**Hand-over after the customer visit: six-axis Stewart motion platform**

Research labs and small training centres want to move their single-seat flight and driving cockpits. We need a six-axis Stewart motion platform, 120 a year, at a works cost under €9,000.

**Load**
- Payload 250 kg, its centre of gravity up to 500 mm above the deck.
- Payload inertia 100 kg m² about each axis through the deck's centre.

**Motion, one axis at a time from the middle**
- Heave ±55 mm at 400 mm/s and 3 m/s².
- Surge and sway ±65 mm at 500 mm/s.
- Roll and pitch ±9° at 50°/s and 400°/s².
- Yaw ±10° at 50°/s.

**Room**
- Floor space 1.6 x 1.5 m. Nothing else may stand on the floor beside it.
- Deck no higher than 700 mm when lowered, for boarding.
- Mass up to 240 kg, for the labs' floors and hoists.

**Connections**
- Cockpits bolt down with M8 screws at three places 120° apart. Each place has four holes: two on its centre line, 345 and 395 mm from the middle, and two at 290 mm, 45 mm to either side.
- M12 floor anchors.
- Earthed 230 V, rated 1,400 W, through ordinary IEC C13 leads. The simulator computer has USB.

**Use**
- Indoors, 10 to 35 °C, up to six hours a day, inside the site's fenced zone.
- On a stop or a mains failure, the loaded deck must come down by itself, no faster than 150 mm/s, so that the driver can get out.

**The maker** is a sheet-metal and machine shop. It has no budget for moulds or dies, and no machine that can bore a finished frame of this size.

# The design

## What each leg must do

The lower joints lie 510 mm to either side and 380 mm out from the centre, 94 mm high. The upper ones lie at 50 and 380 mm, 635 mm high. Each leg is √(460² + 541²) = 710 mm long and stands at 49.6°, in an upright plane.

| Motion | Leg travel needed | Leg speed needed |
|---|---|---|
| Heave ±55 mm | -41/+43 mm | 317 mm/s |
| Sway ±65 mm | -40/+44 mm | 348 mm/s |
| Pitch ±9° | -44/+47 mm | 265 mm/s |
| Yaw ±10° | -40/+45 mm | 233 mm/s |

Surge and roll need less travel than these. I take a working stroke of -50/+55 mm, with buffers 2 mm beyond each end.

The top frame and pistons add about 35 kg to the payload.

- **Holding, 55 mm down:** 285 × 9.81 / 6 / 0.726 = 642 N a leg.
- **Heaving there at 3 m/s²:** 285 × 12.81 / 6 / 0.726 = 838 N.
- **Pitching:** 100 × 7.0 rad/s² = 700 N m, plus 250 × 9.81 × 0.5 × sin 9° = 192 N m from the tilted load. One pair of legs works against the other four over 0.57 m, so each leg of the pair gets 892 / (2 × 0.762 × 0.57) = 1,030 N. With 611 N of weight that makes about 1,640 N. The load's sideways push and the tilted pose add to it, so I want a peak well above 2,000 N. Held still at 9°, the same sum without the 700 N m gives 611 + 221 = 832 N, or about 920 N with the legs' true angles there.

## Choices that fix the layout

| Question | Taken | Weighed | Why it loses |
|---|---|---|---|
| Screw | ball screw 16 x 8 | trapezoidal, 16 x 8 | its lead angle of 10° is close to the friction angle, 6 to 11°, so the deck might not come down by itself |
| Lead | 8 mm | 5 mm | 250 mm/s at 3,000 rpm; sway needs 348 |
| Motor | in line | beside the screw, with a belt | six belts and twelve pulleys to save length that the leg has |
| Upper joint | rod end | second cardan | needs a swivel as well, to release the leg's twist |
| Loss of power | no holding brakes | a brake in each motor | holds the driver up in the air, and costs six brakes |
| Base | bolted sheet and plates | welded ring | its joint seats would need boring after welding, which the shop cannot do |
| Electrics | three equal boxes between the feet | one cabinet in the middle | its switch and sockets would be out of reach under the deck |

The need to come down by itself settles the brakes, and the cost aim agrees. That aim also favours six identical legs and three identical boxes.

## Torque through the leg

A 60 mm servo motor gives 1.91 N m rated and 4.6 N m peak. At 90% efficiency, 1 N m makes 2π × 0.9 / 0.008 = 707 N of thrust.

The motor's own peak takes 36 A, and a motor stalled at that current leaves the drive board's transistors no thermal margin. The controller therefore stops at 30 A, which gives 4.6 × 30 / 36 = 3.83 N m, or 2,710 N. That cuts the transistors' heat by 17% where it follows the current, and by 31% where it follows its square. The leg's parts are still sized for 4.6 N m and 3,252 N.

| Item | Needed | Available |
|---|---|---|
| Motor, heaving | 838 N, 1.19 N m | 1,350 N, 1.91 N m rated |
| Motor, pitching | 1,640 N and more, 2.3 N m | 2,710 N, 3.83 N m peak |
| Motor speed | 348 mm/s | 400 mm/s |
| Coupling | 4.6 N m | 12.5 N m |
| Rod end | 3,252 N | 42 kN |

There is no reducer. A matched pair of 7201 angular contact bearings takes the thrust. From the bearing block it passes through four M8 screws in flanged bushes to a 4 mm steel cover, then down the cover's ears to the lower joint. The aluminium housing carries none of it, so its tube can keep its raw bore.

Four 10 mm rods line the guide head up with the bearing block. An acetal shoe runs on them and stops the piston turning; a 40 mm long bush in the head is the second guide.

## Joints that must not rattle

The lower cardan has 16 mm ground pins in flanged, lined bushes, with shims to take out the end play. Half of the 3,252 N acts 7 mm from the cross block: 1,626 × 7 / 402 mm³ = 28 MPa. Pin size follows wear and stiffness here.

At the top, turned spacers carry the ball's sphere on to a 20 mm neck. The rod end can then lean 24°; the legs' strokes keep it within 18°. The 16 mm pin spans two shaft supports 80 mm apart: 3,252 × 29 × 51 / 80 / 398 mm³ = 151 MPa, which calls for alloy steel.

## Made without moulds

At 120 machines a year, cut and folded sheet needs no tool of its own.

| Pieces | Material | Process |
|---|---|---|
| Feet, cheeks, arms, ribs, decks, beams, pads, leg covers | steel S235, 3 to 8 mm | laser, break edges, bend where needed, powder coat |
| Bearing and yoke plates | steel S235, 10 mm | laser, ream, tap |
| Boxes, hoods, centre cover | steel DC01, 2 to 3 mm | laser, break edges, bend |
| Leg housing | aluminium 6063-T6 tube | saw, mill, drill |
| Bearing block, guide head | aluminium 6061-T6 | mill, bore |
| Nut carrier | aluminium 6061-T6 | turn, drill |
| Cross block; eye pin | 42CrMo4 | mill and ream; turn |
| Cardan pins | 16MnCr5 | turn, case-harden, grind |
| Piston | steel C45 tube | turn, grind, hard-chrome |
| Rod fittings, rod ends' spacers, pin collars, housing bushes | stainless 303 | turn |
| Guide shoe; buffers | acetal; TPU | mill; cut from tube |

Laser-cut edges are sharp and hold powder badly. They are broken before bending, while the sheets still lie flat, which adds shop time.

Accuracy sits in small pieces: each cardan bush has a reamed seat in a plate that is then screwed to the sheet. The faces clamped at the legs' lower joints stay free of powder. The mass limit keeps most of the frame to 3 and 4 mm sheet, stiffened by flanges, and opens windows in the 64 mm deep beams.

Motors, screws, bearings, lined bushes, rod ends, shaft supports, power supplies and connectors are bought.

Some pins of the drive board sit solid in copper, which draws the heat out of their joints. The boards are therefore preheated to about 110 °C before these pins are soldered.

## Coming down without power

A ball screw runs back under load. When the drives are cut, relays close each motor's windings on 0.33 Ω resistors, and the deck sinks on to its buffers at an estimated 90 mm/s. Stop contacts run in two channels through all three boxes, so any one stops all six legs. The stop button comes with the machine, on a cable of its own that plugs into any box; bridging plugs close the other two stop sockets. Button, cable and bridging plugs aren't in the model yet and must be added to it before release.

Each box drives two legs from a 48 V, 13 A supply. A braking resistor for each box, under the base's deck sheet, takes the energy of hard stops.

## Cables

A 9 mm power cable and a 6 mm encoder cable leave each leg under a vented hood, loop over with slack for the leg's swing, and run down in a spiral wrap to the rear of a box. Nothing goes to the top frame. Link cables between the boxes lie under the centre cover. Their CAN lines get a TVS array at each link header on the boards, since a surge would otherwise meet only the transceiver's own protection.

## Assembly and service

1. Build each leg from its bearing block: guide rods, screw with piston, motor, head. Slide the housing over, press in its bushes, then add cover and cardan.
2. Lower the legs into the three corners and join these with arms, ribs, ties and decks.
3. Fit the boxes, cables and centre cover. Measure the earth bonds of every box once its lid is on.
4. Hang the top frame over the legs, push in the eye pins and tighten the dome nuts, then the shaft supports.

At mid stroke the ball nut's grease nipple stands behind a rubber plug in the housing. A box comes out toward the front.

## Check against the brief

| Target | Verdict |
|---|---|
| Payload 250 kg, 500 mm high, 100 kg m² | holding met: about 920 N at 9° of pitch, against 1,350 N rated |
| Travel | met: at most -44/+47 mm of leg travel, from -50/+55 |
| Speeds | met: at most 348 of 400 mm/s |
| Heave 3 m/s² | met: 838 N against 1,350 N |
| Roll and pitch 400°/s² | to be tested at the ends of travel |
| Floor space 1.6 x 1.5 m, nothing beside it | met: 1,437 x 1,274 mm, boxes included |
| Lowered deck 700 mm | met: 618 mm |
| Mass 240 kg | met: 213 kg |
| Cockpit holes, M12 anchors, C13 leads, USB | met: M8 at 345 and 395 mm, and at 290 mm, 45 mm to either side; 13.5 mm anchor holes; a C14 inlet and a USB port on each box |
| 230 V, 1,400 W | voltage met; power to be tested, since the supplies could give 3 × 48 × 13 = 1,872 W |
| Six hours a day at 35 °C | to be tested |
| Sinking below 150 mm/s | to be tested; estimate 90 |
| 120 a year without moulds or dies | met: the shop's own pieces are cut, folded, milled or turned |
| €9,000 | not costed; no brakes, repeated units and folded sheet serve it, but parts and shop hours must be priced before release |

The model that follows still has these weak spots. Whatever must be done about them comes before release:

- Friction may hold a lightly loaded leg up after a stop. Each start therefore runs all legs slowly down to their buffers, which also finds their zero. That can't help a driver in a mains failure, so sinking must also be tested with the lightest cockpit and driver; if a leg stays up, the deck needs ballast, which counts toward the 250 kg.
- How much thermal margin the 30 A limit leaves the drive board's transistors isn't known. The first board must be measured with both its motors stalled at that current, and the limit lowered further if the margin is too small, but pitching must keep well above 2,000 N a leg.
- The CAN lines' surge protection is still to be tried in the immunity test.
- The pins that sit solid in copper may solder badly even on a preheated board, so their joints must be inspected on the first one.
- Mains wiring and earth bonds need checking on the first box.

design.py (build123d, millimetres) builds the pieces and their assembly, and ends with product, the parts list, where each made piece names the folder of its shop programs. Its other words: bodies: what moves as one, the first standing still; joins: how the copies of a body hold; joints: a tree, each at 0 in the pose drawn; stops: copies that meet at the end of a range; loops: pins that close a linkage; couples: gears, screws, belts and cables; cables: drawn only; order: each copy with the way it comes from, and how far; show: about six seconds of the product at work; carries: the load of its use; yearly: how many are made in a year; spec: the ratings, loads, sizes and flows of such a product; drives: what moves each axis; tools: tool points with their payload. Part 1 of 4:

FILE: design.py
"""Six-axis Stewart motion platform, 250 kg payload, drawn at mid stroke."""
import math
from collections import defaultdict

from build123d import *


# ---- Geometry of the mechanism, for the front side's left leg
SIDES = (0, 120, 240)
LEG_Y = 380  # centre of the machine to the upright plane of a leg
PIVOT_X, PIVOT_Z = 510, 94  # lower cardan
EYE_X, EYE_Z = 50, 635  # rod end
STROKE_IN, STROKE_OUT = 52, 57  # from the pose as drawn to the buffers; at work the controller keeps 2 short of each
TILT_RANGE, SWING_RANGE, EYE_RANGE = 7, 10, 18  # degrees each way; the strokes keep the joints within these, and no stop ends them
LEG_LENGTH = math.hypot(PIVOT_X - EYE_X, EYE_Z - PIVOT_Z)
LEG_ANGLE = math.degrees(math.atan2(EYE_Z - PIVOT_Z, PIVOT_X - EYE_X))
CLEAR = {3: 3.4, 4: 4.5, 5: 5.5, 6: 6.6, 8: 9, 10: 11}
PITCH = {3: 0.5, 4: 0.7, 5: 0.8, 6: 1, 8: 1.25, 10: 1.5, 12: 1.75}

# ---- Base
T_FRAME, T_DECK, T_FOOT = 4, 3, 8
FOOT_R, FOOT_SIDE, FOOT_BACK_X, FOOT_BACK_Y = 777, 469, 432, 320
ANCHOR_D, ANCHORS = 13.5, ((-615, -450), (-449, -450))  # for M12 floor anchors
NOSE_R, NOSE_LOW, NOSE_TOP = 727, 16, 63
NOSE_SCREW_X, NOSE_SCREW_Z = 51, (28, 53)
NOSE_SHOE = (104, 20)
CHEEK_HALF = 47
OUTER_Y, INNER_Y = LEG_Y + CHEEK_HALF, LEG_Y - CHEEK_HALF
ARM_LOW, ARM_TOP = 32, 76
RAMP_LOW, RAMP_TOP = (-425, -345), (-432, -352)
HOUSING_END, CHEEK_END, ARM_END = -298, -226, -199
SHOE_X, SHOE_WIDTH = (-578, -434), 32
SHOE_SCREWS = ((-558, -401), (-455, -401))
CHEEK_FOOT_X, CHEEK_TURN, CHEEK_TAB = (-560, -440), 50, 66
LUG = ((13, -31, 7), (41, 14, 24), (5, 39, 24), (-62, -31))  # about the pivot
LUG_ROOT = ((-62, -45), (-37, -70, 8), (-8, -70, 8))
LUG_SCREWS = (((6, 22), 6), ((-33, -14), 6), ((-21, -56), 8))
RING_OUT, RING_IN, RING_BRIDGE = 31, 23, 4
TIE_AT, TIE_D, TIE_LENGTH = (-424, 42), 30, 2 * (CHEEK_HALF - T_FRAME)
TIE_THREAD = 18
ARM_TIP = ((-406, 68, 5), (-406, 54, 5))
ARM_SCREWS = ((-394, 60), (-312, 43))
RIB_SCREW_X, TRAY_SCREW_X, BOLT_Z = -255, -214, (44, 66)
TRAY_Y, TRAY_HALF, TRAY_KNEE, TRAY_END = 497, 152, 194, 226
TAB_WIDTH, TAB_LENGTH, TAB_SCREW, TRAY_TAB_X = 26, 24, 19, 106
EARTH_Z = 48
RIB_R, RIB_ENDS, RIB_TAB = 460, (-374, -240), 178
BRACE_SCREW_X = -356
CROSS_TIE_R, CROSS_TIE_END, CROSS_TIE_TAB, SPOKE_SCREW_X = 490, -338, 120, 35
SPOKE_HALF, SPOKE_R, SPOKE_FLANGE, SPOKE_DROP = 71, (283, 484), (292, 450), 22
WING, WING_FLANGE, OPENING_R, OPENING_Y = (150, 262), (32, 76), 200, 150
WING_WINDOW, WING_SCREW = (120, 30, 205), (85, 235)
DECK_BACK, DECK_TONGUE = 327, (150, 180)
DECK_TOP = ARM_TOP + T_DECK
TIE_SLOTS_AT = (214, 376)
RIVET_X, RIVET_R, RIVET_D, RIVET_LENGTH, RIVET_FLANGE = 40, (305, 380), 11, 23, (15, 1.5)  # M8 rivet nuts that take the shipping bolts
RESISTOR, RESISTOR_Y, RESISTOR_HOLES, T_RESISTOR_EARS = (185, 60, 30), 310, 200, 2  # the braking resistor hangs under the deck, which cools it

# ---- Lower cardan
CROSS_HALF, CROSS_THICK, CROSS_CORNER = 27.5, 30, 13
T_SHIM, PIN_SHIM, BEARING_SHIM = 0.5, (16.1, 22), (22.1, 31.9)  # DIN 988, picked at assembly to take out the end play
PIN_D, PIN_PRESS, PIN_PLAY, PIN_REACH, PIN_CHAMFER = 16, 0.04, 0.03, 40, 0.8  # pressed in the block, f7 in the bushes
BUSH_D, BUSH_LENGTH, BUSH_FLANGE_D, BUSH_WALL = 18, 12, 24, 1
BUSH_PRESS, BUSH_CLOSES = 0.05, 0.04  # wrapped bushes are drawn free; pressing closes their bores to size
T_PLATE, T_CHEEK_SPACER, T_EAR_SPACER = 10, 4, 6
SPACER_HOLE, ROLL_PIN, EAR_PIN_AT, CHEEK_PIN_AT = 18.4, (3, 1.8, 12), (0, 19), (-22, -33)  # a spacer plate sits on the bush's end and on a spring pin
SLEEVE, SLEEVE_SEAT, SUNK = (8, 6.5, 12), 3, 0.5  # spring sleeves round the ears' screws take the thrust in shear
PLATE_IN = CROSS_HALF + T_SHIM + BUSH_WALL
EAR_R, YOKE_R, EAR_BOSS_R, EAR_SCREW = 26, 22, 9, 30

# ---- Leg: z runs from the lower pivot to the rod end, x points away from the machine
BODY, BODY_WALL, BODY_R, BODY_Z = 90, 3, 5, (54, 558)
BODY_LENGTH = BODY_Z[1] - BODY_Z[0]
CORE, CORE_R, CORE_CHAMFER, LEAD_IN, PILOT_DEPTH = 82, 3, 1, 0.5, 4  # the blocks stand clear of the housing's raw bore
POST_D, POST_BORE, POST_SEAT, POST_PRESS, POST_HOLE = 14, 8.4, 4, 0.05, 14.25  # bushes in the blocks locate the housing and carry the cover
POST_LENGTH = (BODY - CORE) / 2 + POST_SEAT
POST_FLANGE_D, POST_FLANGE = 18, 1  # their flanges hold the housing between them, and keep the cover's sides off its paint
T_YOKE_SHIM, YOKE_IN = T_SHIM + POST_FLANGE, PLATE_IN + POST_FLANGE  # the yoke plates stand as far out as the cover's ears
COVER_THREAD, MOTOR_THREAD, END_THREAD, RING_THREAD, NUT_THREAD, HOOD_THREAD = 20, 14, 11, 10, 12, 9  # depths
T_END, T_SKIN, END_SCREW = 6, 1.5, 31
T_COVER, COVER_Z, COVER_EDGE = 4, (48, 552), -36
COVER_BACK, COVER_HALF = BODY / 2 + T_COVER, BODY / 2 + POST_FLANGE + T_COVER
COVER_SCREW_X, BLOCK_SCREW_Z, HEAD_SCREW_Z = 30, 296, 535
SLOT_FIRST, SLOT_PITCH, SLOT_COUNT, SLOT_WIDTH, SLOT_X, SLOT_Y = (119, 373), 32, 4, 11, 18, 35
T_STRAP, STRAP_Z, STRAP_TIP, STRAP_END = 3, (281, 312), (-50, -67), 41
T_HOOD, HOOD_X, HOOD_HALF, HOOD_Z, HOOD_SCREW = 2, -68, 32, (55, 72, 102, 203), (21, 62)
WINDOW_Z, WINDOW_WIDTH = (100, 194), 48  # room for fingers at the plugs
HOOK_Z, HOOK_BARB, HOOK_THICK, HOOK_GAP, HOOK_SLIDE, HOOK_SLOT = (175, 183), 6, 5, 3.6, 7, 4  # the hood's hooks
HOOK_Y, HOOK_SLOT_Z = HOOD_HALF - T_HOOD / 2, (HOOK_Z[0] - 0.5, HOOK_Z[1] + HOOK_SLIDE + 2)
T_TAIL, TAIL_OPENING, TAIL_FACE, TAIL_SCREW = 15, 52, BODY_WALL - BODY / 2, (0, HOOD_SCREW[1])
MOTOR, MOTOR_LENGTH, MOTOR_PILOT, MOTOR_PCD, MOTOR_FLANGE = 60, 145, 50, 70, 8  # 60 mm servo flange
MOTOR_SHAFT, MOTOR_SHAFT_LENGTH, KEY, KEY_TOP, KEY_PLAY = 14, 30, 5, 9, 0.3  # DIN 6885 key
RATED_TORQUE, PEAK_TORQUE, MOTOR_RPM, EFFICIENCY = 1.91, 3.83, 3000, 0.9  # peak at the drive's limit of 30 A; the motor itself could give 4.6 at 36 A
MOTOR_Z, SOCKET_X, POWER_Z, ENCODER_Z = 234, -41, 168, 125
HUB_D, HUB_LENGTH, JAW_BORE, SPIDER_ARM, T_SPIDER, SPIDER_GAP = 30, 11, 15, 6, 10, 1.5  # jaw coupling 30 x 35
HUB_SLIT, HUB_SCREW = 1, (-11, 3.5, -HUB_LENGTH / 2)
MOTOR_HUB_Z = MOTOR_Z + MOTOR_SHAFT_LENGTH
SCREW_HUB_Z = MOTOR_HUB_Z + T_SPIDER + 2 * SPIDER_GAP
BLOCK_LENGTH, CHAMBER_D, SHOULDER_D, SHOULDER = 88, 44, 27, 4
BLOCK_TOP = MOTOR_Z + BLOCK_LENGTH
ACCESS_D, ACCESS_Z, ACCESS_X = 10, SCREW_HUB_Z + HUB_LENGTH / 2, {1: 0, -1: HUB_SCREW[0]}  # by side: ways to the screw's key and the hub's clamp screw
BEARING_BORE, BEARING_D, BEARING_WIDTH = 12, 32, 20  # two 7201 B
SCREW_D, LEAD, SCREW_THREAD, JOURNAL, DRIVE_D = 16, 8, 190, 34, 10
SCREW_KEY, SCREW_KEY_LENGTH, SCREW_KEY_TOP = 3, 8, 6.2  # DIN 6885 key
NUT_D, NUT_LENGTH, NUT_FLANGE_D, NUT_FLANGE, NUT_FLATS, NUT_PCD = 28, 57, 48, 10, 40, 38  # DIN 69051 nut
THRUST_PER_NM = 2 * math.pi * EFFICIENCY * 1000 / LEAD
NUT_ANGLES = (45, 90, 135, 225, 270, 315)
T_END_RING, END_RING_PCD, SPIGOT_D, SHOE_PLAY = 4, 44, 56.5, 0.1
BUFFER_D, BUFFER_BORE, BUFFER_LENGTH = 72, 55, 25
CARRIER_D, CARRIER_FLANGE, CARRIER_LENGTH, CARRIER_PILOT = 76, 16, 44, 18
CARRIER_Z = BLOCK_TOP + BUFFER_LENGTH + STROKE_IN
GREASE_Z, GREASE_PORT, NIPPLE_THREAD = CARRIER_Z - NUT_FLANGE / 2, 10, 5  # at mid stroke the nut's nipple stands behind a plug in the housing
GUIDE, GUIDE_D, T_GUIDE, GUIDE_SLOT, GUIDE_PCD, GUIDE_CBORE = (76, 80), 98, 16, 10.1, 68, (8, 5)
HEAD_Z = CARRIER_Z + CARRIER_FLANGE + T_GUIDE + BUFFER_LENGTH + STROKE_OUT
HEAD_LENGTH = BODY_Z[1] - HEAD_Z
ROD_D, ROD_AT, ROD_SEAT, ROD_PRESS, ROD_SOCKET, ROD_PLAY = 10, 32, 15, 0.03, 12, 0.03  # four guide rods line the head up with the block
ROD_LENGTH, GUIDE_SLOT_END = HEAD_Z + ROD_SOCKET - BLOCK_TOP + ROD_SEAT, math.hypot(ROD_AT, ROD_AT) - 1
ROD_BUSH_D, ROD_BUSH_LENGTH, HEAD_BORE, WIPER_D, WIPER_LIP_D = 44, 40, 41, 48, 45
BUSH_SEAT = ROD_BUSH_LENGTH + 1
PISTON_D, PISTON_PLAY, PISTON_BORE, PISTON_Z = 40, 0.08, 30, (CARRIER_Z + CARRIER_PILOT, 628)  # f7 once it is chromed
PISTON_LENGTH = PISTON_Z[1] - PISTON_Z[0]
FOOT_THREAD, TOP_THREAD, FINE, STUD_THREAD, STUD_HOLE = 38, 32, 1.5, 32, 38
FOOT_THREAD_LENGTH, TOP_THREAD_LENGTH, RELIEF = CARRIER_LENGTH - CARRIER_PILOT + 1, 24, 4
FITTING_D, FITTING_FLATS, FITTING_HEX, FITTING_LENGTH, FITTING_TIP, FITTING_PLUG = 44, 40, 20, 32, 29, 20
EYE_BORE, EYE_D, EYE_WIDTH, BALL_D, BALL_WIDTH, EYE_STUD, EYE_THREAD = 20, 50, 18, 34.93, 25, 78, 47  # ISO 12240-4 rod end M20

# ---- Top frame, for the front corner
T_PAD, T_BEAM = 8, 3
SUPPORT_H, SUPPORT_W, SUPPORT_L, SUPPORT_F, SUPPORT_G, SUPPORT_P, SUPPORT_B = 31, 60, 20, 51, 10, 30, 42  # SK20
SUPPORT_CLAMP, SUPPORT_SEAT = 5 - SUPPORT_F, 5.5
PAD_Y, PAD_HALF, PAD_KNEE, PAD_BACK = 419, 100, 307, 262
SUPPORT_Y = (PAD_Y - SUPPORT_L / 2, 329)
PLATE_Z = EYE_Z + SUPPORT_H
BEAM_TOP = PLATE_Z + T_PAD + T_BEAM
DECK_HEIGHT = BEAM_TOP + T_PAD
BEAM_R, BEAM_HALF, BEAM_DEPTH, BEAM_FLANGE, BEAM_LIP = 247, 213, 64, 36, 25
BEAM_SCREW_R, BEAM_SCREW_X = 226, (186, 208)
TRIANGLE_R, TRIANGLE_PITCH, TRIANGLES, TRIANGLE_DROP = 20, 60, 7, 32
SKIRT_X, SKIRT_Y, SKIRT_STEP, SKIRT_SHALLOW = 107, (310, 413), (325, 349), 24
EDGE_SCREW_X, EDGE_SCREW_Y = 90, (402, 361, 320)
PAYLOAD_HOLES = ((0, -395), (0, -345), (-45, -290), (45, -290))  # M8
EYE_PIN_D, EYE_PIN_STUD, EYE_PIN_THREAD, EYE_PIN_RELIEF = 15.95, 17, 12, 3
EYE_PIN_LENGTH = SUPPORT_Y[0] - SUPPORT_Y[1] + SUPPORT_L - 1  # short, so that the dome nuts clamp the ball
EYE_NECK, EYE_SPACER_BORE, EYE_SPIGOT, EYE_PRESS = 20, 16.1, 12, 0.05  # the spacers carry the ball's sphere on to a neck, so that it can lean 24 degrees
BALL_FACE, BALL_RUN_OUT = math.sqrt(BALL_D ** 2 - BALL_WIDTH ** 2), (math.sqrt(BALL_D ** 2 - EYE_NECK ** 2) - BALL_WIDTH) / 2
EYE_GAP = 0.5  # at each end, to go in between the supports
SHORT_SPACER = SUPPORT_Y[0] - LEG_Y - (SUPPORT_L + BALL_WIDTH) / 2 - EYE_GAP
LONG_SPACER = LEG_Y - SUPPORT_Y[1] - (SUPPORT_L + BALL_WIDTH) / 2 - EYE_GAP
COLLAR_D, T_COLLAR, COLLAR_HOLE = 30, 4, 13  # the dome nuts get 20 N m
COLLAR_SHANK, COLLAR_BORE, COLLAR_LENGTH = 19.95, 16, SUPPORT_L + EYE_GAP

# ---- Drive box: origin in the middle of the front's lower edge, on top of the floor
BOX_Y, BOX_HALF, BOX_DEPTH, BOX_HEIGHT, T_BOX, T_BOX_FLOOR, BOX_LIP = 490, 141, 340, 81, 2, 3, 3
MOUNT_D, MOUNT_H, MOUNT_X, MOUNT_Y = 20, 15, 128, (83, 290)
BOX_Z = DECK_TOP + MOUNT_H + T_BOX_FLOOR
WALL_FLANGE, WALL_FLANGE_Y, WALL_SCREW_Y, REAR_SCREW_Z = 16, (12, 328), (30, 186), (16, 70)
LID_FLANGE_Y, LID_FLANGE, LID_PLAY, LID_SCREW_Y, LID_SCREW_Z = (100, 330), 17, 0.3, (128, 272), 69
FRAME_DEPTH, FRAME_SCREW, FRAME_CSK_Y, FRAME_CSK_Z = 92, (20, 41), (48, 83), (32, 68)
T_BOX_FRAME, FRAME_WINDOW = 3, (8, 124, 10.5, 70)
PANEL_SCREW_X, PANEL_SCREW_Z = (9, 130), (7, 74)  # the outer ones clear the frame's bend
VENT_AT, VENT_PITCH, VENT_COUNT, VENT_D = (226, 38), (14, 7), (6, 5), 4.8
SWITCH_AT, SWITCH_CUT, ROCKER_PIVOT, ROCKER_THROW = (33, 52), (30.4, 22.2), 1.1, 15
INLET_AT, INLET_CUT, INLET_SCREW = (80, 51), (27.5, 20), 20  # IEC 60320 C14
SWITCH_TABS, INLET_TABS = ((10, 5.5), (10, -5.5), (0, 5.5), (0, -5.5)), ((-7, -2), (7, -2), (0, 2))
BOARD, BOARD_NOTCH, T_BOARD, BOARD_AT, STANDOFF_H = (126, 298), (112, 12), 1.6, (-122, 2.5), 12
BOARD_OUTLINE = ((0, 0), (BOARD_NOTCH[0], 0), BOARD_NOTCH, (BOARD[0], BOARD_NOTCH[1]), BOARD, (0, BOARD[1]))
BOARD_TOP = STANDOFF_H + T_BOARD
BOARD_HOLES = (*((x, y) for x in (5, 107) for y in (26, 135)), (63, 265), (5, 292), (121, 292))
PORTS = {"stop": (5.5, 10.5, -0.5, 12), "usb": (18.5, 11.5, -2.7, 6.8), "address": (30, 7.5, -0.5, 10),  # along the board, wide, from and to a height above it;
         "can in": (46.5, 16.5, -0.5, 14), "can out": (64.5, 16.5, -0.5, 14)}  # the first two pass a Micro-Fit plug's latch and a Mini-B plug's 10.6 x 8.5 overmould
HEADERS = {"supply": (103, 105), "motor 1": (31, 262), "motor 2": (95, 262), "encoder 1": (6, 64), "encoder 2": (106, 64),
           "link 1": (6, 43), "link 2": (106, 43), "fan": (6, 105), "brake": (63, 291), "thermostat": (44, 291)}
JACK_PEGS, STOP_PEG_Y, FUSE_PEGS = (5.7, 5.6), 4, {"supply": (96.6, 122.25), "brake": (85, 291)}
SUPPLY, SUPPLY_AT, SUPPLY_HOLES = (105, 218, 62), (66, 178), (50, 150)
TERMINAL_STEP, TERMINAL_PITCH, TERMINAL_Z = 17, 9.5, 28
TERMINAL_Y = (TERMINAL_STEP - SUPPLY[1]) / 2
FILTER, FILTER_AT, FILTER_HOLES, FILTER_TABS = (50, 32, 24), (40, 51), 62, (30, 18)
FUSE, FUSE_AT, FUSE_HOLES, FUSE_TABS, T_EARS, TAB_HEIGHT = (30, 13, 17), (58, 20), 38, 22, 2, 6
EARTH_AT, LOCK_WASHER, T_TAG, EARTH_NUT, TAG_TURNS = (104, 26), (4.3, 8, 0.5), 0.8, 3.2, (90, 135)
PANEL_EARTH_AT, PANEL_STUD, PANEL_STUD_HOLE = (110, 30), 10, 4  # for a flush-head clinch stud M4
EARTH_TIER = LOCK_WASHER[2] + T_TAG + EARTH_NUT
FAN, FAN_THICK, FAN_HOLES, FAN_BORE, FAN_HUB, FAN_Z = 60, 15, 50, 57, 29, 40
GRILLE_RINGS, GRILLE_GAP = (26, 20.5, 15), 3.5
POWER_SOCKET, ENCODER_SOCKET, LINK_SOCKET, BRAKE_SOCKET = (80, 62), (80, 30), (46, 30), (-46, 62)
POWER_THREAD, SIGNAL_THREAD, POWER_PANEL, SIGNAL_PANEL, SOCKET_FACE = 17, 12, 17, 16, 10
PLUG_BEND, POWER_ARM, SIGNAL_ARM = 15, 30, 22
SUPPLY_PITCH = 7.2  # XT60 plug on the board

# ---- Centre cover and cable wraps
T_TOP, TOP_Z, TOP_HALF, TOP_BEND, TOP_SLOPE, TOP_SLOPE_LENGTH = 2, 213, 152, 314, 55, 32
TOP_SKIRT_Y, TOP_SKIRT, TOP_SLOTS, TOP_SLOT_PITCH = 196, 27, 10, 12
TOP_VENT = ((0, 1, 24), (28, 6, 15), (46, 12, 9), (61, 12, 5))  # circle radius, holes, diameter
TOP_SCREW_X, TOP_SCREW_Y = 139, (102, 186)
BRACKET_Y, BRACKET_ARCH, BRACKET_LOW, BRACKET_SCREW = (92, 152, 194), 182, 128, (176, 139)
BRACKET_GAP = TOP_HALF - T_TOP - BOX_HALF
WRAP_D, WRAP_WALL, WRAP_PITCH, WRAP_X = 25, 1.5, 24, 28
WRAP_R, WRAP_Z = 345, 129
WRAP_PATH = ((392, 286), (416, WRAP_Z, 45), (305, WRAP_Z, 100), (218, 158))  # from the centre, height
LEG_CABLES = {"power": (9, (-325, -280, 345), -1), "encoder": (6, (-321, -266, 321), 1)}  # diameter, top of the loop, side of the wrap
ENCODER_PASS, LINK_SAG = 20, 32
LINKS = (((0, 1), (240, -1)), ((0, -1), (120, 1)))  # side and hand at both ends of each link cable
LOOP_ENDS = {(240, 1): "Start plug", (120, -1): "End plug"}  # they close the stop loop in the two free link sockets

# ---- Standard fasteners, by thread
HEADS = {"ISO4762": {3: (5.5, 3), 4: (7, 4), 5: (8.5, 5), 6: (10, 6), 8: (13, 8)}, "ISO7380": {3: (5.7, 1.65), 4: (7.6, 2.2), 5: (9.5, 2.75), 6: (10.5, 3.3), 8: (14, 4.4)},
         "ISO10642": {3: (6.72, 1.86), 4: (8.96, 2.48), 6: (13.44, 3.72)}}
KEYS = {"ISO4762": {3: 2.5, 4: 3, 5: 4, 6: 5, 8: 6}, "ISO7380": {3: 2, 4: 2.5, 5: 3, 6: 4, 8: 5}, "ISO10642": {3: 2, 4: 2.5, 6: 4}}
WASHERS = {6: (12, 1.6), 8: (16, 1.6)}
FLANGE_NUTS = {6: (10, 6, 14.2), 8: (13, 8, 17.9)}
CLINCH = {3: 4.2, 4: 5.4, 5: 6.4, 6: 8.75}  # holes for self-clinching nuts
CLINCH_NUTS = {3: (6.35, 1.5, 1.4), 4: (7.9, 2, 1.4), 5: (8.7, 2, 1.4), 6: (11, 4.1, 2.2)}  # diameter, height, shank

LOW = (Align.CENTER, Align.CENTER, Align.MIN)
HIGH = (Align.CENTER, Align.CENTER, Align.MAX)
CUT = Mode.SUBTRACT
SIN, COS = math.sin(math.radians(30)), math.cos(math.radians(30))


# ---------------------------------------------------------------- sketch and sheet-metal features
def rounded_path(corners, close):
    """Edges through corners (x, y) or (x, y, radius)."""
    points, ends, edges = [Vector(*c[:2]) for c in corners], [], []
    for i, (corner, p) in enumerate(zip(corners, points)):
        if len(corner) < 3 or not corner[2]:
            ends.append((p, None, p))
            continue
        u, v = (points[i - 1] - p).normalized(), (points[(i + 1) % len(points)] - p).normalized()
        half, r = math.radians(u.get_angle(v)) / 2, corner[2]
        ends.append((p + u * (r / math.tan(half)), p + (u + v).normalized() * (r / math.sin(half) - r), p + v * (r / math.tan(half))))
    for i, (a, middle, b) in enumerate(ends):
        if middle is not None:
            edges.append(Edge.make_three_point_arc(a, middle, b))
        following = ends[(i + 1) % len(ends)][0]
        if (close or i < len(ends) - 1) and (following - b).length > 1e-6:
            edges.append(Edge.make_line(b, following))
    return Wire(edges)


def outline(*corners):
    """Adds a polygon with rounded corners to the sketch."""
    add(Face(rounded_path(corners, True)))


def both_sides(*corners):
    """The corners, and back along their mirror image."""
    return [*corners, *((-c[0], *c[1:]) for c in reversed(corners))]


def strip(t, *path):
    """Adds the section of a bent strip, t thick to the left of the path, bent at a radius of t."""
    points, near, far = [Vector(*p) for p in path], [], []
    ways = [(b - a).normalized() for a, b in zip(points, points[1:])]
    for p, u, v in zip(points, [ways[0], *ways], [*ways, ways[-1]]):
        turn, left = u.cross(v).Z, Vector(-u.Y - v.Y, u.X + v.X) * (t / (1 + u.dot(v)))
        radii = (0, 0) if abs(turn) < 1e-9 else (2 * t, t) if turn > 0 else (t, 2 * t)
        near.append((p.X, p.Y, radii[0]))
        far.append(((p + left).X, (p + left).Y, radii[1]))
    outline(*near, *reversed(far))


def fold(panel, a, b, angle, t):
    """Bends the panel's edge a-b (metal to its left) up or down at a radius of t. Gives the flange's plane: origin midway, x from b to a."""
    a, b = panel.from_local_coords(a), panel.from_local_coords(b)
    along, up = (b - a).normalized(), panel.z_dir
    axis = Axis(a + up * (2 * t if angle > 0 else -t), -along if angle > 0 else along)
    add(Solid.revolve(Face(Wire.make_polygon([a, b, b + up * t, a + up * t])), abs(angle), axis))
    turned = lambda v: v.rotate(Axis((0, 0, 0), axis.direction), abs(angle))
    return Plane(axis.position + turned((a + b) / 2 - axis.position), -along, turned(up))


def flange(plane, width, length, t, corner=3, drilled=()):
    """A plain flange on a fold, with holes (x, y, diameter)."""
    with BuildSketch(plane) as face:
        outline((-width / 2, 0), (width / 2, 0), (width / 2, length, corner), (-width / 2, length, corner))
        for x, y, d in drilled:
            holes(d, (x, y))
    extrude(face.sketch, amount=t, dir=plane.z_dir)


def inset_tab(panel, top, width, screws):
    """A tab folded from an upright frame panel between two reliefs, with its upper face at top, drilled for M6 clinch nuts."""
    t = T_FRAME
    with BuildSketch(panel) as notch:
        with Locations((0, top - 2.75 * t)):
            Rectangle(width + 2 * t, 10 * t, align=(Align.CENTER, Align.MIN))
        with Locations((0, top - 2 * t)):
            Rectangle(width, t, align=(Align.CENTER, Align.MAX), mode=CUT)
    extrude(notch.sketch, amount=t, dir=panel.z_dir, mode=CUT)
    tab = fold(panel, (width / 2, top - 2 * t), (-width / 2, top - 2 * t), 90, t)
    flange(tab, width, TAB_LENGTH, t, drilled=[(x, TAB_SCREW - 2 * t, CLINCH[6]) for x in screws])


def holes(d, *points):
    with Locations(*points):
        Circle(d / 2, mode=CUT)


def bores(d, plane, depth, *points):
    """Holes from the plane along its normal."""
    with BuildSketch(plane) as circles:
        with Locations(*points):
            Circle(d / 2)
    extrude(circles.sketch, amount=depth, dir=plane.z_dir, mode=CUT)


def tapped(size, depth, *places):
    """Blind threads along -z of each place: the thread, then the tap drill's hole and point."""
    core, deep = (size - PITCH[size]) / 2, depth + 2 * PITCH[size]
    with Locations(*places):
        Cylinder(size / 2, depth, align=HIGH, mode=CUT)
        Cylinder(core, deep, align=HIGH, mode=CUT)
        with Locations((0, 0, -deep)):
            Cone(0, core, core * math.tan(math.radians(31)), align=HIGH, mode=CUT)


def turned(*profile):
    """Revolves corners (radius, z) about z."""
    with BuildSketch(Plane.XZ) as half:
        outline(*profile)
    revolve(half.sketch, Axis.Z)


def ring_slots(at, angle):
    """The two curved slots round a pivot."""
    with BuildSketch(mode=Mode.PRIVATE) as slots:
        Circle(RING_OUT / 2)
        Circle(RING_IN / 2, mode=CUT)
        Rectangle(2 * RING_OUT, RING_BRIDGE, rotation=angle, mode=CUT)
    with Locations(at):
        add(slots.sketch, mode=CUT)


def place(at=(0, 0, 0), z=(0, 0, 1), x=None):
    return Plane(at, x or ((1, 0, 0) if abs(z[0]) < 1e-9 else (-z[1], z[0], 0)), z).location


def polar(r, angle):
    return r * math.cos(math.radians(angle)), r * math.sin(math.radians(angle))


def square(half):
    return [(x, y) for x in (-half, half) for y in (-half, half)]


def upright(y):
    """The plane at y whose coordinates are x and z; its normal is -y."""
    return Plane.XZ.offset(-y)


def side_x(r, y):
    """Where the line r from the centre, square to the front left corner, crosses the line -y of the front side."""
    return -(r - y * SIN) / COS


def from_corner(x, r):
    """A point x across and r along the front left corner, on the front side."""
    return x * SIN - r * COS, -x * COS - r * SIN


def to_corner(x, y, r=0):
    """A point of the front side, in a corner piece whose origin lies r from the centre."""
    return x * SIN - y * COS, x * COS + y * SIN + r


def corner_frame(r):
    return Rot(0, 0, -60) * Pos(0, -r, 0)


def lug(corners):
    return [(x - PIVOT_X, z + PIVOT_Z, *r) for x, z, *r in corners]


def shifted(points, dx=0, dy=0):
    return [(x + dx, y + dy, *r) for x, y, *r in points]


# ---------------------------------------------------------------- base
def make_foot_plate():
    local = lambda x, y: to_corner(x, y, NOSE_R)
    with BuildPart() as foot:
        with BuildSketch():
            outline(*both_sides((*local(side_x(FOOT_R, FOOT_SIDE), -FOOT_SIDE), 6), (*local(-FOOT_BACK_X, -FOOT_SIDE), 10), (*local(-FOOT_BACK_X, -FOOT_BACK_Y), 10)))
            holes(ANCHOR_D, *both_sides(*(local(*p) for p in ANCHORS)))
            holes(6, *both_sides(*(local(*p) for p in SHOE_SCREWS)))
        extrude(amount=T_FOOT)
    return foot.part


def cheek_face(start, end, low=()):
    """Side of a corner: the pivot's lug, and the ramp up to the arm."""
    outline((start, NOSE_LOW), *low, (RAMP_LOW[0], NOSE_LOW), (RAMP_LOW[1], ARM_LOW), (end, ARM_LOW, 3), (end, ARM_TOP, 3), (RAMP_TOP[1], ARM_TOP),
            (RAMP_TOP[0], NOSE_TOP), *lug(LUG), *([(start, NOSE_TOP)] if start < lug(LUG)[-1][0] else []))
    ring_slots((-PIVOT_X, PIVOT_Z), LEG_ANGLE)
    for at, size in LUG_SCREWS:
        holes(CLEAR[size], *lug([at]))
    holes(CLEAR[8], TIE_AT)


def make_corner_housing():
    t, local = T_FRAME, lambda x, y: to_corner(x, y, NOSE_R)
    knee = side_x(NOSE_R, OUTER_Y)
    side = Plane(corner_frame(NOSE_R).inverse() * upright(t - OUTER_Y).location)
    with BuildPart() as housing:
        with BuildSketch(Plane.XY.offset(NOSE_LOW)):
            strip(t, (0, 0), local(knee, -OUTER_Y), local(knee + 2 * t, -OUTER_Y))
        extrude(amount=NOSE_TOP - NOSE_LOW)
        with BuildSketch(side):
            cheek_face(knee + 2 * t, HOUSING_END)
            holes(CLEAR[6], *ARM_SCREWS)
        extrude(amount=t)
        middle = sum(SHOE_X) / 2
        shoe = fold(side, (SHOE_X[0], NOSE_LOW), (SHOE_X[1], NOSE_LOW), -90, t)
        flange(shoe, SHOE_X[1] - SHOE_X[0], SHOE_WIDTH, t, 8, [(middle - x, y + OUTER_Y - 2 * t, CLEAR[6]) for x, y in SHOE_SCREWS])
        bores(CLEAR[8], upright(t), t, *((NOSE_SCREW_X, z) for z in NOSE_SCREW_Z))
        mirror(about=Plane.YZ)
        toe = fold(upright(t), (-NOSE_SHOE[0] / 2, NOSE_LOW), (NOSE_SHOE[0] / 2, NOSE_LOW), -90, t)
        flange(toe, *NOSE_SHOE, t, 8)
    return housing.part


def make_inner_cheek_left():
    """Its origin lies on the floor under the pivot, in the face toward the machine's centre."""
    t, start = T_FRAME, lug(LUG)[-1][0]
    knee = Vector(start - 2 * t * math.tan(math.radians(CHEEK_TURN / 2)), -INNER_Y)
    way, out = Vector(*polar(1, 180 + CHEEK_TURN)), Vector(*from_corner(0, 1))
    nose = knee + way * ((NOSE_R - t - knee.dot(out)) / way.dot(out))
    path = [(start, -INNER_Y), (knee.X, knee.Y), (nose.X, nose.Y), from_corner(CHEEK_TAB, NOSE_R - t)]
    home = Pos(PIVOT_X, INNER_Y, 0)
    with BuildPart() as cheek:
        with BuildSketch(Plane(home * Pos(0, 0, NOSE_LOW))):
            strip(t, *path)
        extrude(amount=NOSE_TOP - NOSE_LOW)
        with BuildSketch(Plane(home * upright(-INNER_Y).location)):
            a, b = CHEEK_FOOT_X
            cheek_face(start, CHEEK_END, [(a - 2 * t, NOSE_LOW), (a, T_FOOT), (b, T_FOOT), (b + 2 * t, NOSE_LOW)])
            holes(CLEAR[6], *((BRACE_SCREW_X, z) for z in BOLT_Z))
        extrude(amount=t)
        bores(CLEAR[8], Plane(home * corner_frame(NOSE_R) * upright(2 * t).location), t, *((NOSE_SCREW_X, z) for z in NOSE_SCREW_Z))
    return cheek.part


def mirrored(piece):
    with BuildPart() as other:
        add(piece)
        mirror(about=Plane.YZ, mode=Mode.REPLACE)
    return other.part


def make_inner_cheek_right():
    return mirrored(make_inner_cheek_left())


def make_bearing_plate():
    with BuildPart() as plate:
        with BuildSketch():
            outline(*LUG[1:], *LUG_ROOT)
            holes(BUSH_D, (0, 0))
            holes(ROLL_PIN[0], CHEEK_PIN_AT)
            for at, size in LUG_SCREWS:
                holes(size, at)
        extrude(amount=T_PLATE / 2, both=True)
        chamfer([e for e in plate.edges().filter_by(GeomType.CIRCLE) if abs(e.radius - BUSH_D / 2) < 1e-6], 0.5)
    return plate.part


def make_cheek_spacer():
    with BuildPart() as spacer:
        with BuildSketch():
            outline(*LUG[1:], *LUG_ROOT)
            holes(SPACER_HOLE, (0, 0))
            holes(ROLL_PIN[0], CHEEK_PIN_AT)
            for at, size in LUG_SCREWS:
                holes(CLEAR[size], at)
        extrude(amount=T_CHEEK_SPACER / 2, both=True)
    return spacer.part


def make_tie_rod():
    with BuildPart() as rod:
        Cylinder(TIE_D / 2, TIE_LENGTH, align=LOW)
        chamfer(rod.edges().filter_by(GeomType.CIRCLE), 1)
        tapped(8, TIE_THREAD, place((0, 0, TIE_LENGTH)), place(z=(0, 0, -1)))
    return rod.part


def make_side_arm():
    """Its origin is the lower corner of the end at the tray."""
    local = lambda points: shifted(points, -ARM_END, -ARM_LOW)
    with BuildPart() as arm:
        with BuildSketch():
            outline(*local([*ARM_TIP, (RAMP_LOW[1], ARM_LOW), (ARM_END, ARM_LOW, 3), (ARM_END, ARM_TOP, 3), (RAMP_TOP[1], ARM_TOP)]))
            holes(CLEAR[6], *local(ARM_SCREWS))
            holes(CLEAR[8], *local([(x, z) for x in (RIB_SCREW_X, TRAY_SCREW_X) for z in BOLT_Z]))
        extrude(amount=T_FRAME / 2, both=True)
    return arm.part


def inward(x, y):
    """The outer face of an upright panel that looks toward -y, with its normal pointing in."""
    return Plane((x, y, 0), (-1, 0, 0), (0, 1, 0))


def make_tray_front():
    t, back = T_FRAME, TRAY_Y - OUTER_Y - 2 * T_FRAME
    with BuildPart() as front:
        with BuildSketch(Plane.XY.offset(ARM_LOW)):
            strip(t, *both_sides((-TRAY_END, back), (-TRAY_KNEE, back), (-TRAY_HALF, 0)))
        extrude(amount=ARM_TOP - ARM_LOW)
        for x in (-TRAY_TAB_X, TRAY_TAB_X):
            inset_tab(inward(x, 0), ARM_TOP, TAB_WIDTH, [0])
        bores(CLEAR[8], inward(0, back), t, *both_sides(*((TRAY_SCREW_X, z) for z in BOLT_Z)))
        bores(CLEAR[8], inward(0, 0), t, (0, EARTH_Z))
    return front.part


RIB_HOME = Pos(*from_corner(RIB_TAB, RIB_R), 0)


def make_tray_rib_left():
    """Its origin lies on the floor, under the middle of the web."""
    t, home = T_FRAME, RIB_HOME.inverse()
    with BuildPart() as rib:
        with BuildSketch(Plane(home * Pos(0, 0, ARM_LOW))):
            strip(t, (RIB_ENDS[0], -INNER_Y - 2 * t), (side_x(RIB_R, INNER_Y + 2 * t), -INNER_Y - 2 * t), (side_x(RIB_R, OUTER_Y), -OUTER_Y), (RIB_ENDS[1], -OUTER_Y))
        extrude(amount=ARM_TOP - ARM_LOW)
        inset_tab(Plane(Rot(0, 0, -60) * inward(0, 0).location), ARM_TOP, TAB_WIDTH, [0])
        bores(CLEAR[6], Plane(home * upright(-INNER_Y - t).location), t, *((BRACE_SCREW_X, z) for z in BOLT_Z))
        bores(CLEAR[8], Plane(home * upright(t - OUTER_Y).location), t, *((RIB_SCREW_X, z) for z in BOLT_Z))
    return rib.part


def make_tray_rib_right():
    return mirrored(make_tray_rib_left())


def make_cross_tie():
    t, local = T_FRAME, lambda x: to_corner(x, -INNER_Y, CROSS_TIE_R)
    tab = Plane(corner_frame(CROSS_TIE_R).inverse() * upright(t - INNER_Y).location)
    with BuildPart() as tie:
        with BuildSketch(Plane.XY.offset(ARM_LOW)):
            strip(t, (0, 0), local(side_x(CROSS_TIE_R, INNER_Y)), local(CROSS_TIE_END))
        extrude(amount=ARM_TOP - ARM_LOW)
        bores(CLEAR[6], tab, t, *((BRACE_SCREW_X, z) for z in BOLT_Z))
        mirror(about=Plane.YZ)
        inset_tab(inward(0, 0), ARM_TOP - t, CROSS_TIE_TAB, (-SPOKE_SCREW_X, SPOKE_SCREW_X))
    return tie.part


def round_the_machine(points):
    """Points of the front side, repeated on all three."""
    return [(x * c - y * s, x * s + y * c, *r) for c, s in (polar(1, a) for a in SIDES) for x, y, *r in points]


FRONT_MOUNTS = both_sides(*((MOUNT_X, y - BOX_Y) for y in MOUNT_Y))
SPOKE_SCREW = from_corner(SPOKE_SCREW_X, CROSS_TIE_R - TAB_SCREW)
RIB_SCREW = from_corner(RIB_TAB, RIB_R - TAB_SCREW)
WING_SCREWS = round_the_machine(both_sides((WING_SCREW[0], -WING_SCREW[1])))
RIVET_NUTS = round_the_machine(both_sides(*(from_corner(RIVET_X, r) for r in RIVET_R)))


def make_centre_frame():
    t, root = T_FRAME, Vector(*from_corner(SPOKE_HALF, SPOKE_R[0]))
    edge = (Vector(-WING[0], -WING[1]) - root).normalized()
    wing = both_sides(*(tuple(root + edge * along)[:2] for along in WING_FLANGE))
    with BuildPart() as frame:
        with BuildSketch():
            outline(*round_the_machine(both_sides((*from_corner(SPOKE_HALF, SPOKE_R[1]), 5), from_corner(SPOKE_HALF, SPOKE_R[0]), (-WING[0], -WING[1], 10))))
            with Locations(*(Rot(0, 0, a) * Pos(0, -WING_WINDOW[2]) for a in SIDES)):
                SlotOverall(*WING_WINDOW[:2], mode=CUT)
            add(Face(rounded_path(round_the_machine(both_sides((side_x(OPENING_R, OPENING_Y), -OPENING_Y, 15))), True)), mode=CUT)
            holes(CLEAR[6], *round_the_machine(both_sides(SPOKE_SCREW)))
            holes(CLINCH[6], *WING_SCREWS)
            holes(RIVET_D, *RIVET_NUTS)
            holes(CLINCH_NUTS[6][0] + 3, *round_the_machine(both_sides((MOUNT_X, MOUNT_Y[1] - BOX_Y))))
        extrude(amount=t)
        for a in SIDES:
            spoke = Plane(Rot(0, 0, a - 60))
            for x, ends in ((SPOKE_HALF, SPOKE_FLANGE[::-1]), (-SPOKE_HALF, SPOKE_FLANGE)):
                flange(fold(spoke, (x, -ends[0]), (x, -ends[1]), -90, t), SPOKE_FLANGE[1] - SPOKE_FLANGE[0], SPOKE_DROP, t, 8)
            for ends in (wing[:2], wing[2:]):
                flange(fold(Plane(Rot(0, 0, a)), *ends, -90, t), WING_FLANGE[1] - WING_FLANGE[0], SPOKE_DROP, t, 8)
    return frame.part


DECK_SCREWS = both_sides((-TRAY_TAB_X, TAB_SCREW - TRAY_Y), RIB_SCREW, (-WING_SCREW[0], -WING_SCREW[1]))
RESISTOR_SCREWS = both_sides((RESISTOR_HOLES / 2, -RESISTOR_Y))


def make_deck():
    """Its origin is the middle of the front edge."""
    edge, local = OUTER_Y + T_FRAME, lambda points: shifted(points, 0, TRAY_Y)
    with BuildPart() as deck:
        with BuildSketch():
            outline(*local(both_sides((TRAY_HALF, -TRAY_Y, 8), (TRAY_KNEE + 2, -edge, 4), (-side_x(RIB_R, edge), -edge, 4), (-side_x(RIB_R, DECK_BACK), -DECK_BACK, 4),
                                      (DECK_TONGUE[0], -DECK_BACK, 10), (DECK_TONGUE[0], -DECK_TONGUE[1], 10))))
            holes(CLEAR[6], *local(DECK_SCREWS))
            holes(CLINCH[6], *local(FRONT_MOUNTS))
            holes(CLINCH[5], *local(RESISTOR_SCREWS))
            for at in local(both_sides((TIE_SLOTS_AT[0], -TIE_SLOTS_AT[1]))):  # slots for a cable tie
                with Locations(Pos(*at) * Pos(-7, 0), Pos(*at) * Pos(7, 0)):
                    SlotOverall(22, 5, rotation=90, mode=CUT)
        extrude(amount=T_DECK)
    return deck.part


# ---------------------------------------------------------------- lower cardan
def make_cross_block():
    with BuildPart() as block:
        Box(2 * CROSS_HALF, 2 * CROSS_HALF, CROSS_THICK)
        chamfer(block.edges().filter_by(Axis.Z), CROSS_CORNER)
        with Locations(Rot(0, 90, 0), Rot(90, 0, 0)):
            Cylinder(PIN_D / 2, 2 * CROSS_HALF, mode=CUT)
        chamfer(block.edges().filter_by(GeomType.CIRCLE), 0.5)
    return block.part


def journal():
    """The end of a cardan pin, as corners (radius, distance from the cross's centre)."""
    r, c = (PIN_D - PIN_PLAY) / 2, PIN_CHAMFER
    return [((PIN_D + PIN_PRESS) / 2, CROSS_HALF), (r, CROSS_HALF), (r, PIN_REACH - c), (r - c, PIN_REACH), (0, PIN_REACH)]

def make_long_pin():
    with BuildPart() as pin:
        turned(*journal(), *((r, -z) for r, z in reversed(journal())))
    return pin.part


def make_short_pin():
    """Its origin is the end that stops on the long pin."""
    r, c = (PIN_D + PIN_PRESS) / 2, PIN_CHAMFER
    with BuildPart() as pin:
        turned((0, 0), (r - c, 0), (r, c), *shifted(journal(), 0, -PIN_D / 2))
    return pin.part


def ear_face(r):
    """A round flange with two screw bosses."""
    with BuildSketch(mode=Mode.PRIVATE) as ear:
        Circle(r)
        SlotCenterToCenter(2 * EAR_SCREW, 2 * EAR_BOSS_R, rotation=90)
        fillet([v for v in ear.vertices() if abs(abs(v.X) - EAR_BOSS_R) < 1e-6 and abs(v.Y) < EAR_SCREW - 1], 5)
    add(ear.sketch)


EAR_SCREWS = ((0, -EAR_SCREW), (0, EAR_SCREW))


def make_yoke_plate():
    r = SLEEVE[0] / 2
    with BuildPart() as plate:
        with BuildSketch():
            ear_face(YOKE_R)
            holes(BUSH_D, (0, 0))
            holes(6, *EAR_SCREWS)
            holes(ROLL_PIN[0], EAR_PIN_AT)
        extrude(amount=T_PLATE / 2, both=True)
        chamfer([e for e in plate.edges().filter_by(GeomType.CIRCLE) if abs(e.radius - BUSH_D / 2) < 1e-6 and e.is_closed], 0.5)
        with Locations(*((x, y, T_PLATE / 2 - SLEEVE_SEAT) for x, y in EAR_SCREWS)):  # drilled seats for the sleeves
            Cylinder(r, SLEEVE_SEAT, align=LOW, mode=CUT)
            Cone(0, r, r * math.tan(math.radians(31)), align=HIGH, mode=CUT)
    return plate.part


def make_ear_spacer():
    with BuildPart() as spacer:
        with BuildSketch():
            ear_face(EAR_R)
            holes(SPACER_HOLE, (0, 0))
            holes(CLEAR[8], *EAR_SCREWS)
            holes(ROLL_PIN[0], EAR_PIN_AT)
        extrude(amount=T_EAR_SPACER / 2, both=True)
    return spacer.part


# ---------------------------------------------------------------- leg
COVER_SCREWS = [(x, z) for x in (-COVER_SCREW_X, COVER_SCREW_X) for z in (BLOCK_SCREW_Z, HEAD_SCREW_Z)]
HOOD_SCREWS = both_sides(HOOD_SCREW)
MOTOR_SCREWS = [polar(MOTOR_PCD / 2, 45 + 90 * k) for k in range(4)]
RING_SCREWS = [polar(END_RING_PCD / 2, 90 * k) for k in range(4)]
NUT_SCREWS = [polar(NUT_PCD / 2, a) for a in NUT_ANGLES]
GUIDE_SCREWS = [polar(GUIDE_PCD / 2, a) for a in (90, 270)]


def make_leg_cover():
    t, flat = T_COVER, COVER_BACK - 2 * T_COVER
    with BuildPart() as cover:
        with BuildSketch(Plane.XY.offset(COVER_Z[0])):
            strip(t, (COVER_EDGE - t, -COVER_HALF), (COVER_BACK, -COVER_HALF), (COVER_BACK, 0))
        extrude(amount=COVER_Z[1] - COVER_Z[0])
        with BuildSketch(upright(t - COVER_HALF)):
            ear_face(EAR_R)
            outline((EAR_R, 0), (EAR_R + 4, 30, 20), (flat, COVER_Z[0]), (COVER_EDGE - t, COVER_Z[0]), (-EAR_R, 0))
            ring_slots((0, 0), 90)
            holes(SLEEVE[0], *EAR_SCREWS)
        extrude(amount=t)
        bores(CLEAR[8], upright(t - COVER_HALF), t, *COVER_SCREWS)
        with Locations(*((SLOT_X, -SLOT_Y, z + k * SLOT_PITCH) for z in SLOT_FIRST for k in range(SLOT_COUNT))):
            Box(BODY, BODY, SLOT_WIDTH, align=(Align.MIN, Align.MAX, Align.CENTER), mode=CUT)
        mirror(about=Plane.XZ)
    return cover.part


def make_strap():
    """Its origin lies on the leg's axis, between the screws."""
    t, (low, high) = T_STRAP, (z - BLOCK_SCREW_Z for z in STRAP_Z)
    a, b = Vector(STRAP_TIP[0], 0, low), Vector(STRAP_TIP[1], 0, high)
    along, flat = (b - a).normalized(), COVER_HALF - t
    web = Plane(a, along, (along.Z, 0, -along.X))
    width = (b - a).length
    with BuildPart() as strap:
        with BuildSketch(web):
            Rectangle(width, 2 * flat, align=(Align.MIN, Align.CENTER))
            with Locations(*((width / 2, y) for y in (-26, -12, 12, 26))):  # slots for cable ties
                SlotOverall(16, 4, mode=CUT)
        extrude(amount=t)
        fold(web, (0, -flat), (width, -flat), 90, t)
        fold(web, (width, flat), (0, flat), 90, t)
        a, b = a + web.z_dir * 2 * t, b + web.z_dir * 2 * t
        with BuildSketch(upright(-COVER_HALF), upright(COVER_HALF + t)):
            outline((a.X, a.Z), (a.X + 6, low), (STRAP_END, low, 3), (STRAP_END, high, 3), (b.X + 6, high), (b.X, b.Z))
            holes(CLEAR[8], (-COVER_SCREW_X, 0), (COVER_SCREW_X, 0))
        extrude(amount=t)
    return strap.part


def make_hood():
    """Its origin lies on the leg's axis, at the lower pivot. The barbs point to the tail, so that its weight keeps it hooked."""
    t, wall, (tail, foot, knee, top) = T_HOOD, -BODY / 2, HOOD_Z
    flat, depth = HOOD_HALF - 2 * t, wall - HOOD_X - 2 * t
    roof = Plane((HOOD_X, 0, 0), (0, 1, 0), (1, 0, 0))
    back, neck, tip, deep = -HOOK_Z[1], -HOOK_Z[0], HOOK_BARB - HOOK_Z[0], HOOK_GAP + HOOK_THICK
    hook = [(neck, 0), (neck, HOOK_GAP), (tip - 2, HOOK_GAP), (tip, HOOK_GAP + 1), (tip, deep), (back, deep), (back, 0)]
    with BuildPart() as hood:
        with BuildSketch(Plane.XZ):
            strip(t, (HOOD_X, top), (HOOD_X, knee), (wall - t, foot), (wall - t, tail))
        extrude(amount=flat, both=True)
        bores(CLEAR[4], roof.offset(wall - t - HOOD_X), t, *HOOD_SCREWS)
        with BuildSketch(roof):
            for side in (-1, 1):
                with Locations(*((side * (flat - 10), top - 14 - 8 * k) for k in range(5))):
                    SlotOverall(14, 3, rotation=-side * 35)
        extrude(amount=t, mode=CUT)
        start = knee + 2 * t
        for side, a, b in ((1, (flat, start), (flat, top)), (-1, (-flat, top), (-flat, start))):
            cheek, half = fold(roof, a, b, 90, t), (top - start) / 2
            with BuildSketch(cheek):
                outline(*((side * x, y) for x, y in ((-half, 0), (half, 0), (half + start - foot - 8, depth), *shifted(hook, top - half, depth), (-half, depth))))
                with Locations(*((side * (18 + 10 * k - half), depth / 2 + 1) for k in range(4))):
                    SlotOverall(18, 3, rotation=-side * 35, mode=CUT)
            extrude(amount=t, dir=cheek.z_dir)
    return hood.part


def make_leg_housing():
    local = lambda points: shifted(points, 0, -BODY_Z[0])
    inner_side = Plane((-BODY / 2, 0, 0), (0, 1, 0), (1, 0, 0))
    with BuildPart() as housing:
        with BuildSketch():
            RectangleRounded(BODY, BODY, BODY_R)
            RectangleRounded(BODY - 2 * BODY_WALL, BODY - 2 * BODY_WALL, BODY_R - BODY_WALL, mode=CUT)
        extrude(amount=BODY_LENGTH)
        bores(POST_HOLE, upright(BODY / 2), BODY, *local(COVER_SCREWS))
        bores(CLEAR[4], inner_side, BODY_WALL, *local(HOOD_SCREWS))
        bores(GREASE_PORT, inner_side, BODY_WALL, *local([(0, GREASE_Z)]))
        with Locations(place((-BODY / 2, *local([TAIL_SCREW])[0]), (-1, 0, 0))):
            CounterSinkHole(CLEAR[3] / 2, HEADS["ISO10642"][3][0] / 2, BODY_WALL, counter_sink_angle=90)
        with BuildSketch(inner_side):
            with Locations(*local([(0, sum(WINDOW_Z) / 2)])):
                SlotOverall(WINDOW_Z[1] - WINDOW_Z[0], WINDOW_WIDTH, rotation=90)
            with Locations(*local(both_sides((HOOK_Y, sum(HOOK_SLOT_Z) / 2)))):
                SlotOverall(HOOK_SLOT_Z[1] - HOOK_SLOT_Z[0], HOOK_SLOT, rotation=90)
        extrude(amount=BODY_WALL, mode=CUT)
    return housing.part


def end_plate(t, bore):
    with BuildPart() as plate:
        with BuildSketch():
            RectangleRounded(BODY, BODY, BODY_R)
            holes(CLEAR[5], *square(END_SCREW))
            if bore:
                holes(bore, (0, 0))
        extrude(amount=t)
    return plate.part


def make_end_plate():
    return end_plate(T_END, WIPER_D)


def make_wiper_plate():
    return end_plate(T_SKIN, WIPER_LIP_D)


def make_tail_lid():
    return end_plate(T_SKIN, 0)


def make_tail_frame():
    """It is screwed to the housing's inner wall, and stands clear of the other three."""
    with BuildPart() as frame:
        with BuildSketch():
            with Locations((TAIL_FACE + CORE / 2, 0)):
                RectangleRounded(CORE, CORE, CORE_R)
            RectangleRounded(TAIL_OPENING, TAIL_OPENING, 8, mode=CUT)
            holes(5, *square(END_SCREW))
        extrude(amount=T_TAIL)
        for size, screws in ((4, HOOD_SCREWS), (3, [TAIL_SCREW])):
            tapped(size, HOOD_THREAD, *(place((TAIL_FACE, y, z - BODY_Z[0]), (-1, 0, 0)) for y, z in screws))
    return frame.part


def seats(d, depth, *places):
    """Flat-bottomed holes with a lead-in, along -z of each place."""
    with Locations(*places):
        Cylinder(d / 2, depth, align=HIGH, mode=CUT)
        Cone(d / 2, d / 2 + LEAD_IN, LEAD_IN, align=HIGH, mode=CUT)


def core_block(length, screw_z):
    """A block inside the housing, with a lead-in below, and a seat and a thread for each of the cover's screws."""
    with BuildSketch() as section:
        RectangleRounded(CORE, CORE, CORE_R)
    block = extrude(section.sketch, amount=length)
    chamfer(block.edges().group_by(Axis.Z)[0], CORE_CHAMFER)
    mouths = [place((x, side * CORE / 2, screw_z), (0, side, 0)) for x in (-COVER_SCREW_X, COVER_SCREW_X) for side in (-1, 1)]
    seats(POST_D, POST_SEAT, *mouths)
    tapped(8, POST_SEAT + COVER_THREAD, *mouths)


def bored(*profile):
    """Cuts a stepped bore, given as corners (radius, z)."""
    with BuildSketch(Plane.XZ) as half:
        outline((0, profile[0][1]), *profile, (0, profile[-1][1]))
    revolve(half.sketch, Axis.Z, mode=CUT)


def make_bearing_block():
    seat, c = BLOCK_LENGTH - BEARING_WIDTH - T_SHIM, LEAD_IN
    with BuildPart() as block:
        core_block(BLOCK_LENGTH, BLOCK_SCREW_Z - MOTOR_Z)
        bored((MOTOR_PILOT / 2 + c, 0), (MOTOR_PILOT / 2, c), (MOTOR_PILOT / 2, PILOT_DEPTH), (CHAMBER_D / 2, PILOT_DEPTH), (CHAMBER_D / 2, seat - SHOULDER),
              (SHOULDER_D / 2, seat - SHOULDER), (SHOULDER_D / 2, seat), (BEARING_D / 2, seat), (BEARING_D / 2, BLOCK_LENGTH - c), (BEARING_D / 2 + c, BLOCK_LENGTH))
        tapped(5, MOTOR_THREAD, *(place((x, y, 0), (0, 0, -1)) for x, y in MOTOR_SCREWS))
        tapped(4, RING_THREAD, *(place((x, y, BLOCK_LENGTH)) for x, y in RING_SCREWS))
        seats(ROD_D - ROD_PRESS, ROD_SEAT, *(place((x, y, BLOCK_LENGTH)) for x, y in square(ROD_AT)))
        for side, x in ACCESS_X.items():
            bores(ACCESS_D, Plane((x, 0, ACCESS_Z - MOTOR_Z), z_dir=(0, side, 0)), CORE, (0, 0))
    return block.part


def make_guide_head():
    c = LEAD_IN
    with BuildPart() as head:
        core_block(HEAD_LENGTH, HEAD_SCREW_Z - HEAD_Z)
        bored((ROD_BUSH_D / 2 + c, 0), (ROD_BUSH_D / 2, c), (ROD_BUSH_D / 2, BUSH_SEAT), (HEAD_BORE / 2, BUSH_SEAT), (HEAD_BORE / 2, HEAD_LENGTH))
        tapped(5, END_THREAD, *(place((x, y, HEAD_LENGTH)) for x, y in square(END_SCREW)))
        seats(ROD_D + ROD_PLAY, ROD_SOCKET, *(place((x, y, 0), (0, 0, -1)) for x, y in square(ROD_AT)))
    return head.part


def make_housing_bush():
    r, rim, c, top = (POST_D + POST_PRESS) / 2, POST_FLANGE_D / 2, LEAD_IN, POST_LENGTH + POST_FLANGE
    with BuildPart() as bush:
        turned((POST_BORE / 2, 0), (r - c, 0), (r, c), (r, POST_LENGTH), (rim, POST_LENGTH), (rim, top - c), (rim - c, top), (POST_BORE / 2, top))
    return bush.part


def make_end_ring():
    with BuildPart() as ring:
        with BuildSketch():
            Circle(SPIGOT_D / 2)
            holes(SHOULDER_D, (0, 0))
        extrude(amount=T_END_RING)
        with Locations(*((x, y, T_END_RING) for x, y in RING_SCREWS)):  # sunk, so that the buffer has 6 mm to give
            CounterSinkHole(CLEAR[4] / 2, HEADS["ISO10642"][4][0] / 2, counter_sink_angle=90)
    return ring.part


def make_nut_carrier():
    c, r = LEAD_IN, FOOT_THREAD / 2
    with BuildPart() as carrier:
        turned((NUT_D / 2 + c, 0), (CARRIER_D / 2 - c, 0), (CARRIER_D / 2, c), (CARRIER_D / 2, CARRIER_FLANGE), (SPIGOT_D / 2, CARRIER_FLANGE),
               (SPIGOT_D / 2, CARRIER_LENGTH - 1), (SPIGOT_D / 2 - 1, CARRIER_LENGTH), (r + c, CARRIER_LENGTH), (r, CARRIER_LENGTH - c),
               (r, CARRIER_PILOT + RELIEF), (r + 0.3, CARRIER_PILOT + RELIEF), (r + 0.3, CARRIER_PILOT), (NUT_D / 2, CARRIER_PILOT), (NUT_D / 2, c))
        tapped(5, NUT_THREAD, *(place((x, y, 0), (0, 0, -1)) for x, y in NUT_SCREWS))
        bores(4, Plane.XY, CARRIER_FLANGE, *GUIDE_SCREWS)
    return carrier.part


def make_guide_shoe():
    """Four radial slots run on the guide rods, so that it may swell with heat; it stands clear of the housing, and the air passes round it."""
    with BuildPart() as shoe:
        with BuildSketch():
            Circle(GUIDE_D / 2)
            Rectangle(*GUIDE, mode=Mode.INTERSECT)
            with PolarLocations(GUIDE_SLOT_END + ROD_D, 4, 45):
                SlotCenterToCenter(2 * ROD_D, GUIDE_SLOT, mode=CUT)
            holes(SPIGOT_D + SHOE_PLAY, (0, 0))
            holes(CLEAR[4], *GUIDE_SCREWS)
        extrude(amount=T_GUIDE)
        bores(GUIDE_CBORE[0], Plane.XY.offset(T_GUIDE - GUIDE_CBORE[1]), GUIDE_CBORE[1], *GUIDE_SCREWS)
    return shoe.part


def make_buffer():
    with BuildPart() as buffer:
        Cylinder(BUFFER_D / 2, BUFFER_LENGTH, align=LOW)
        Hole(BUFFER_BORE / 2)
    return buffer.part
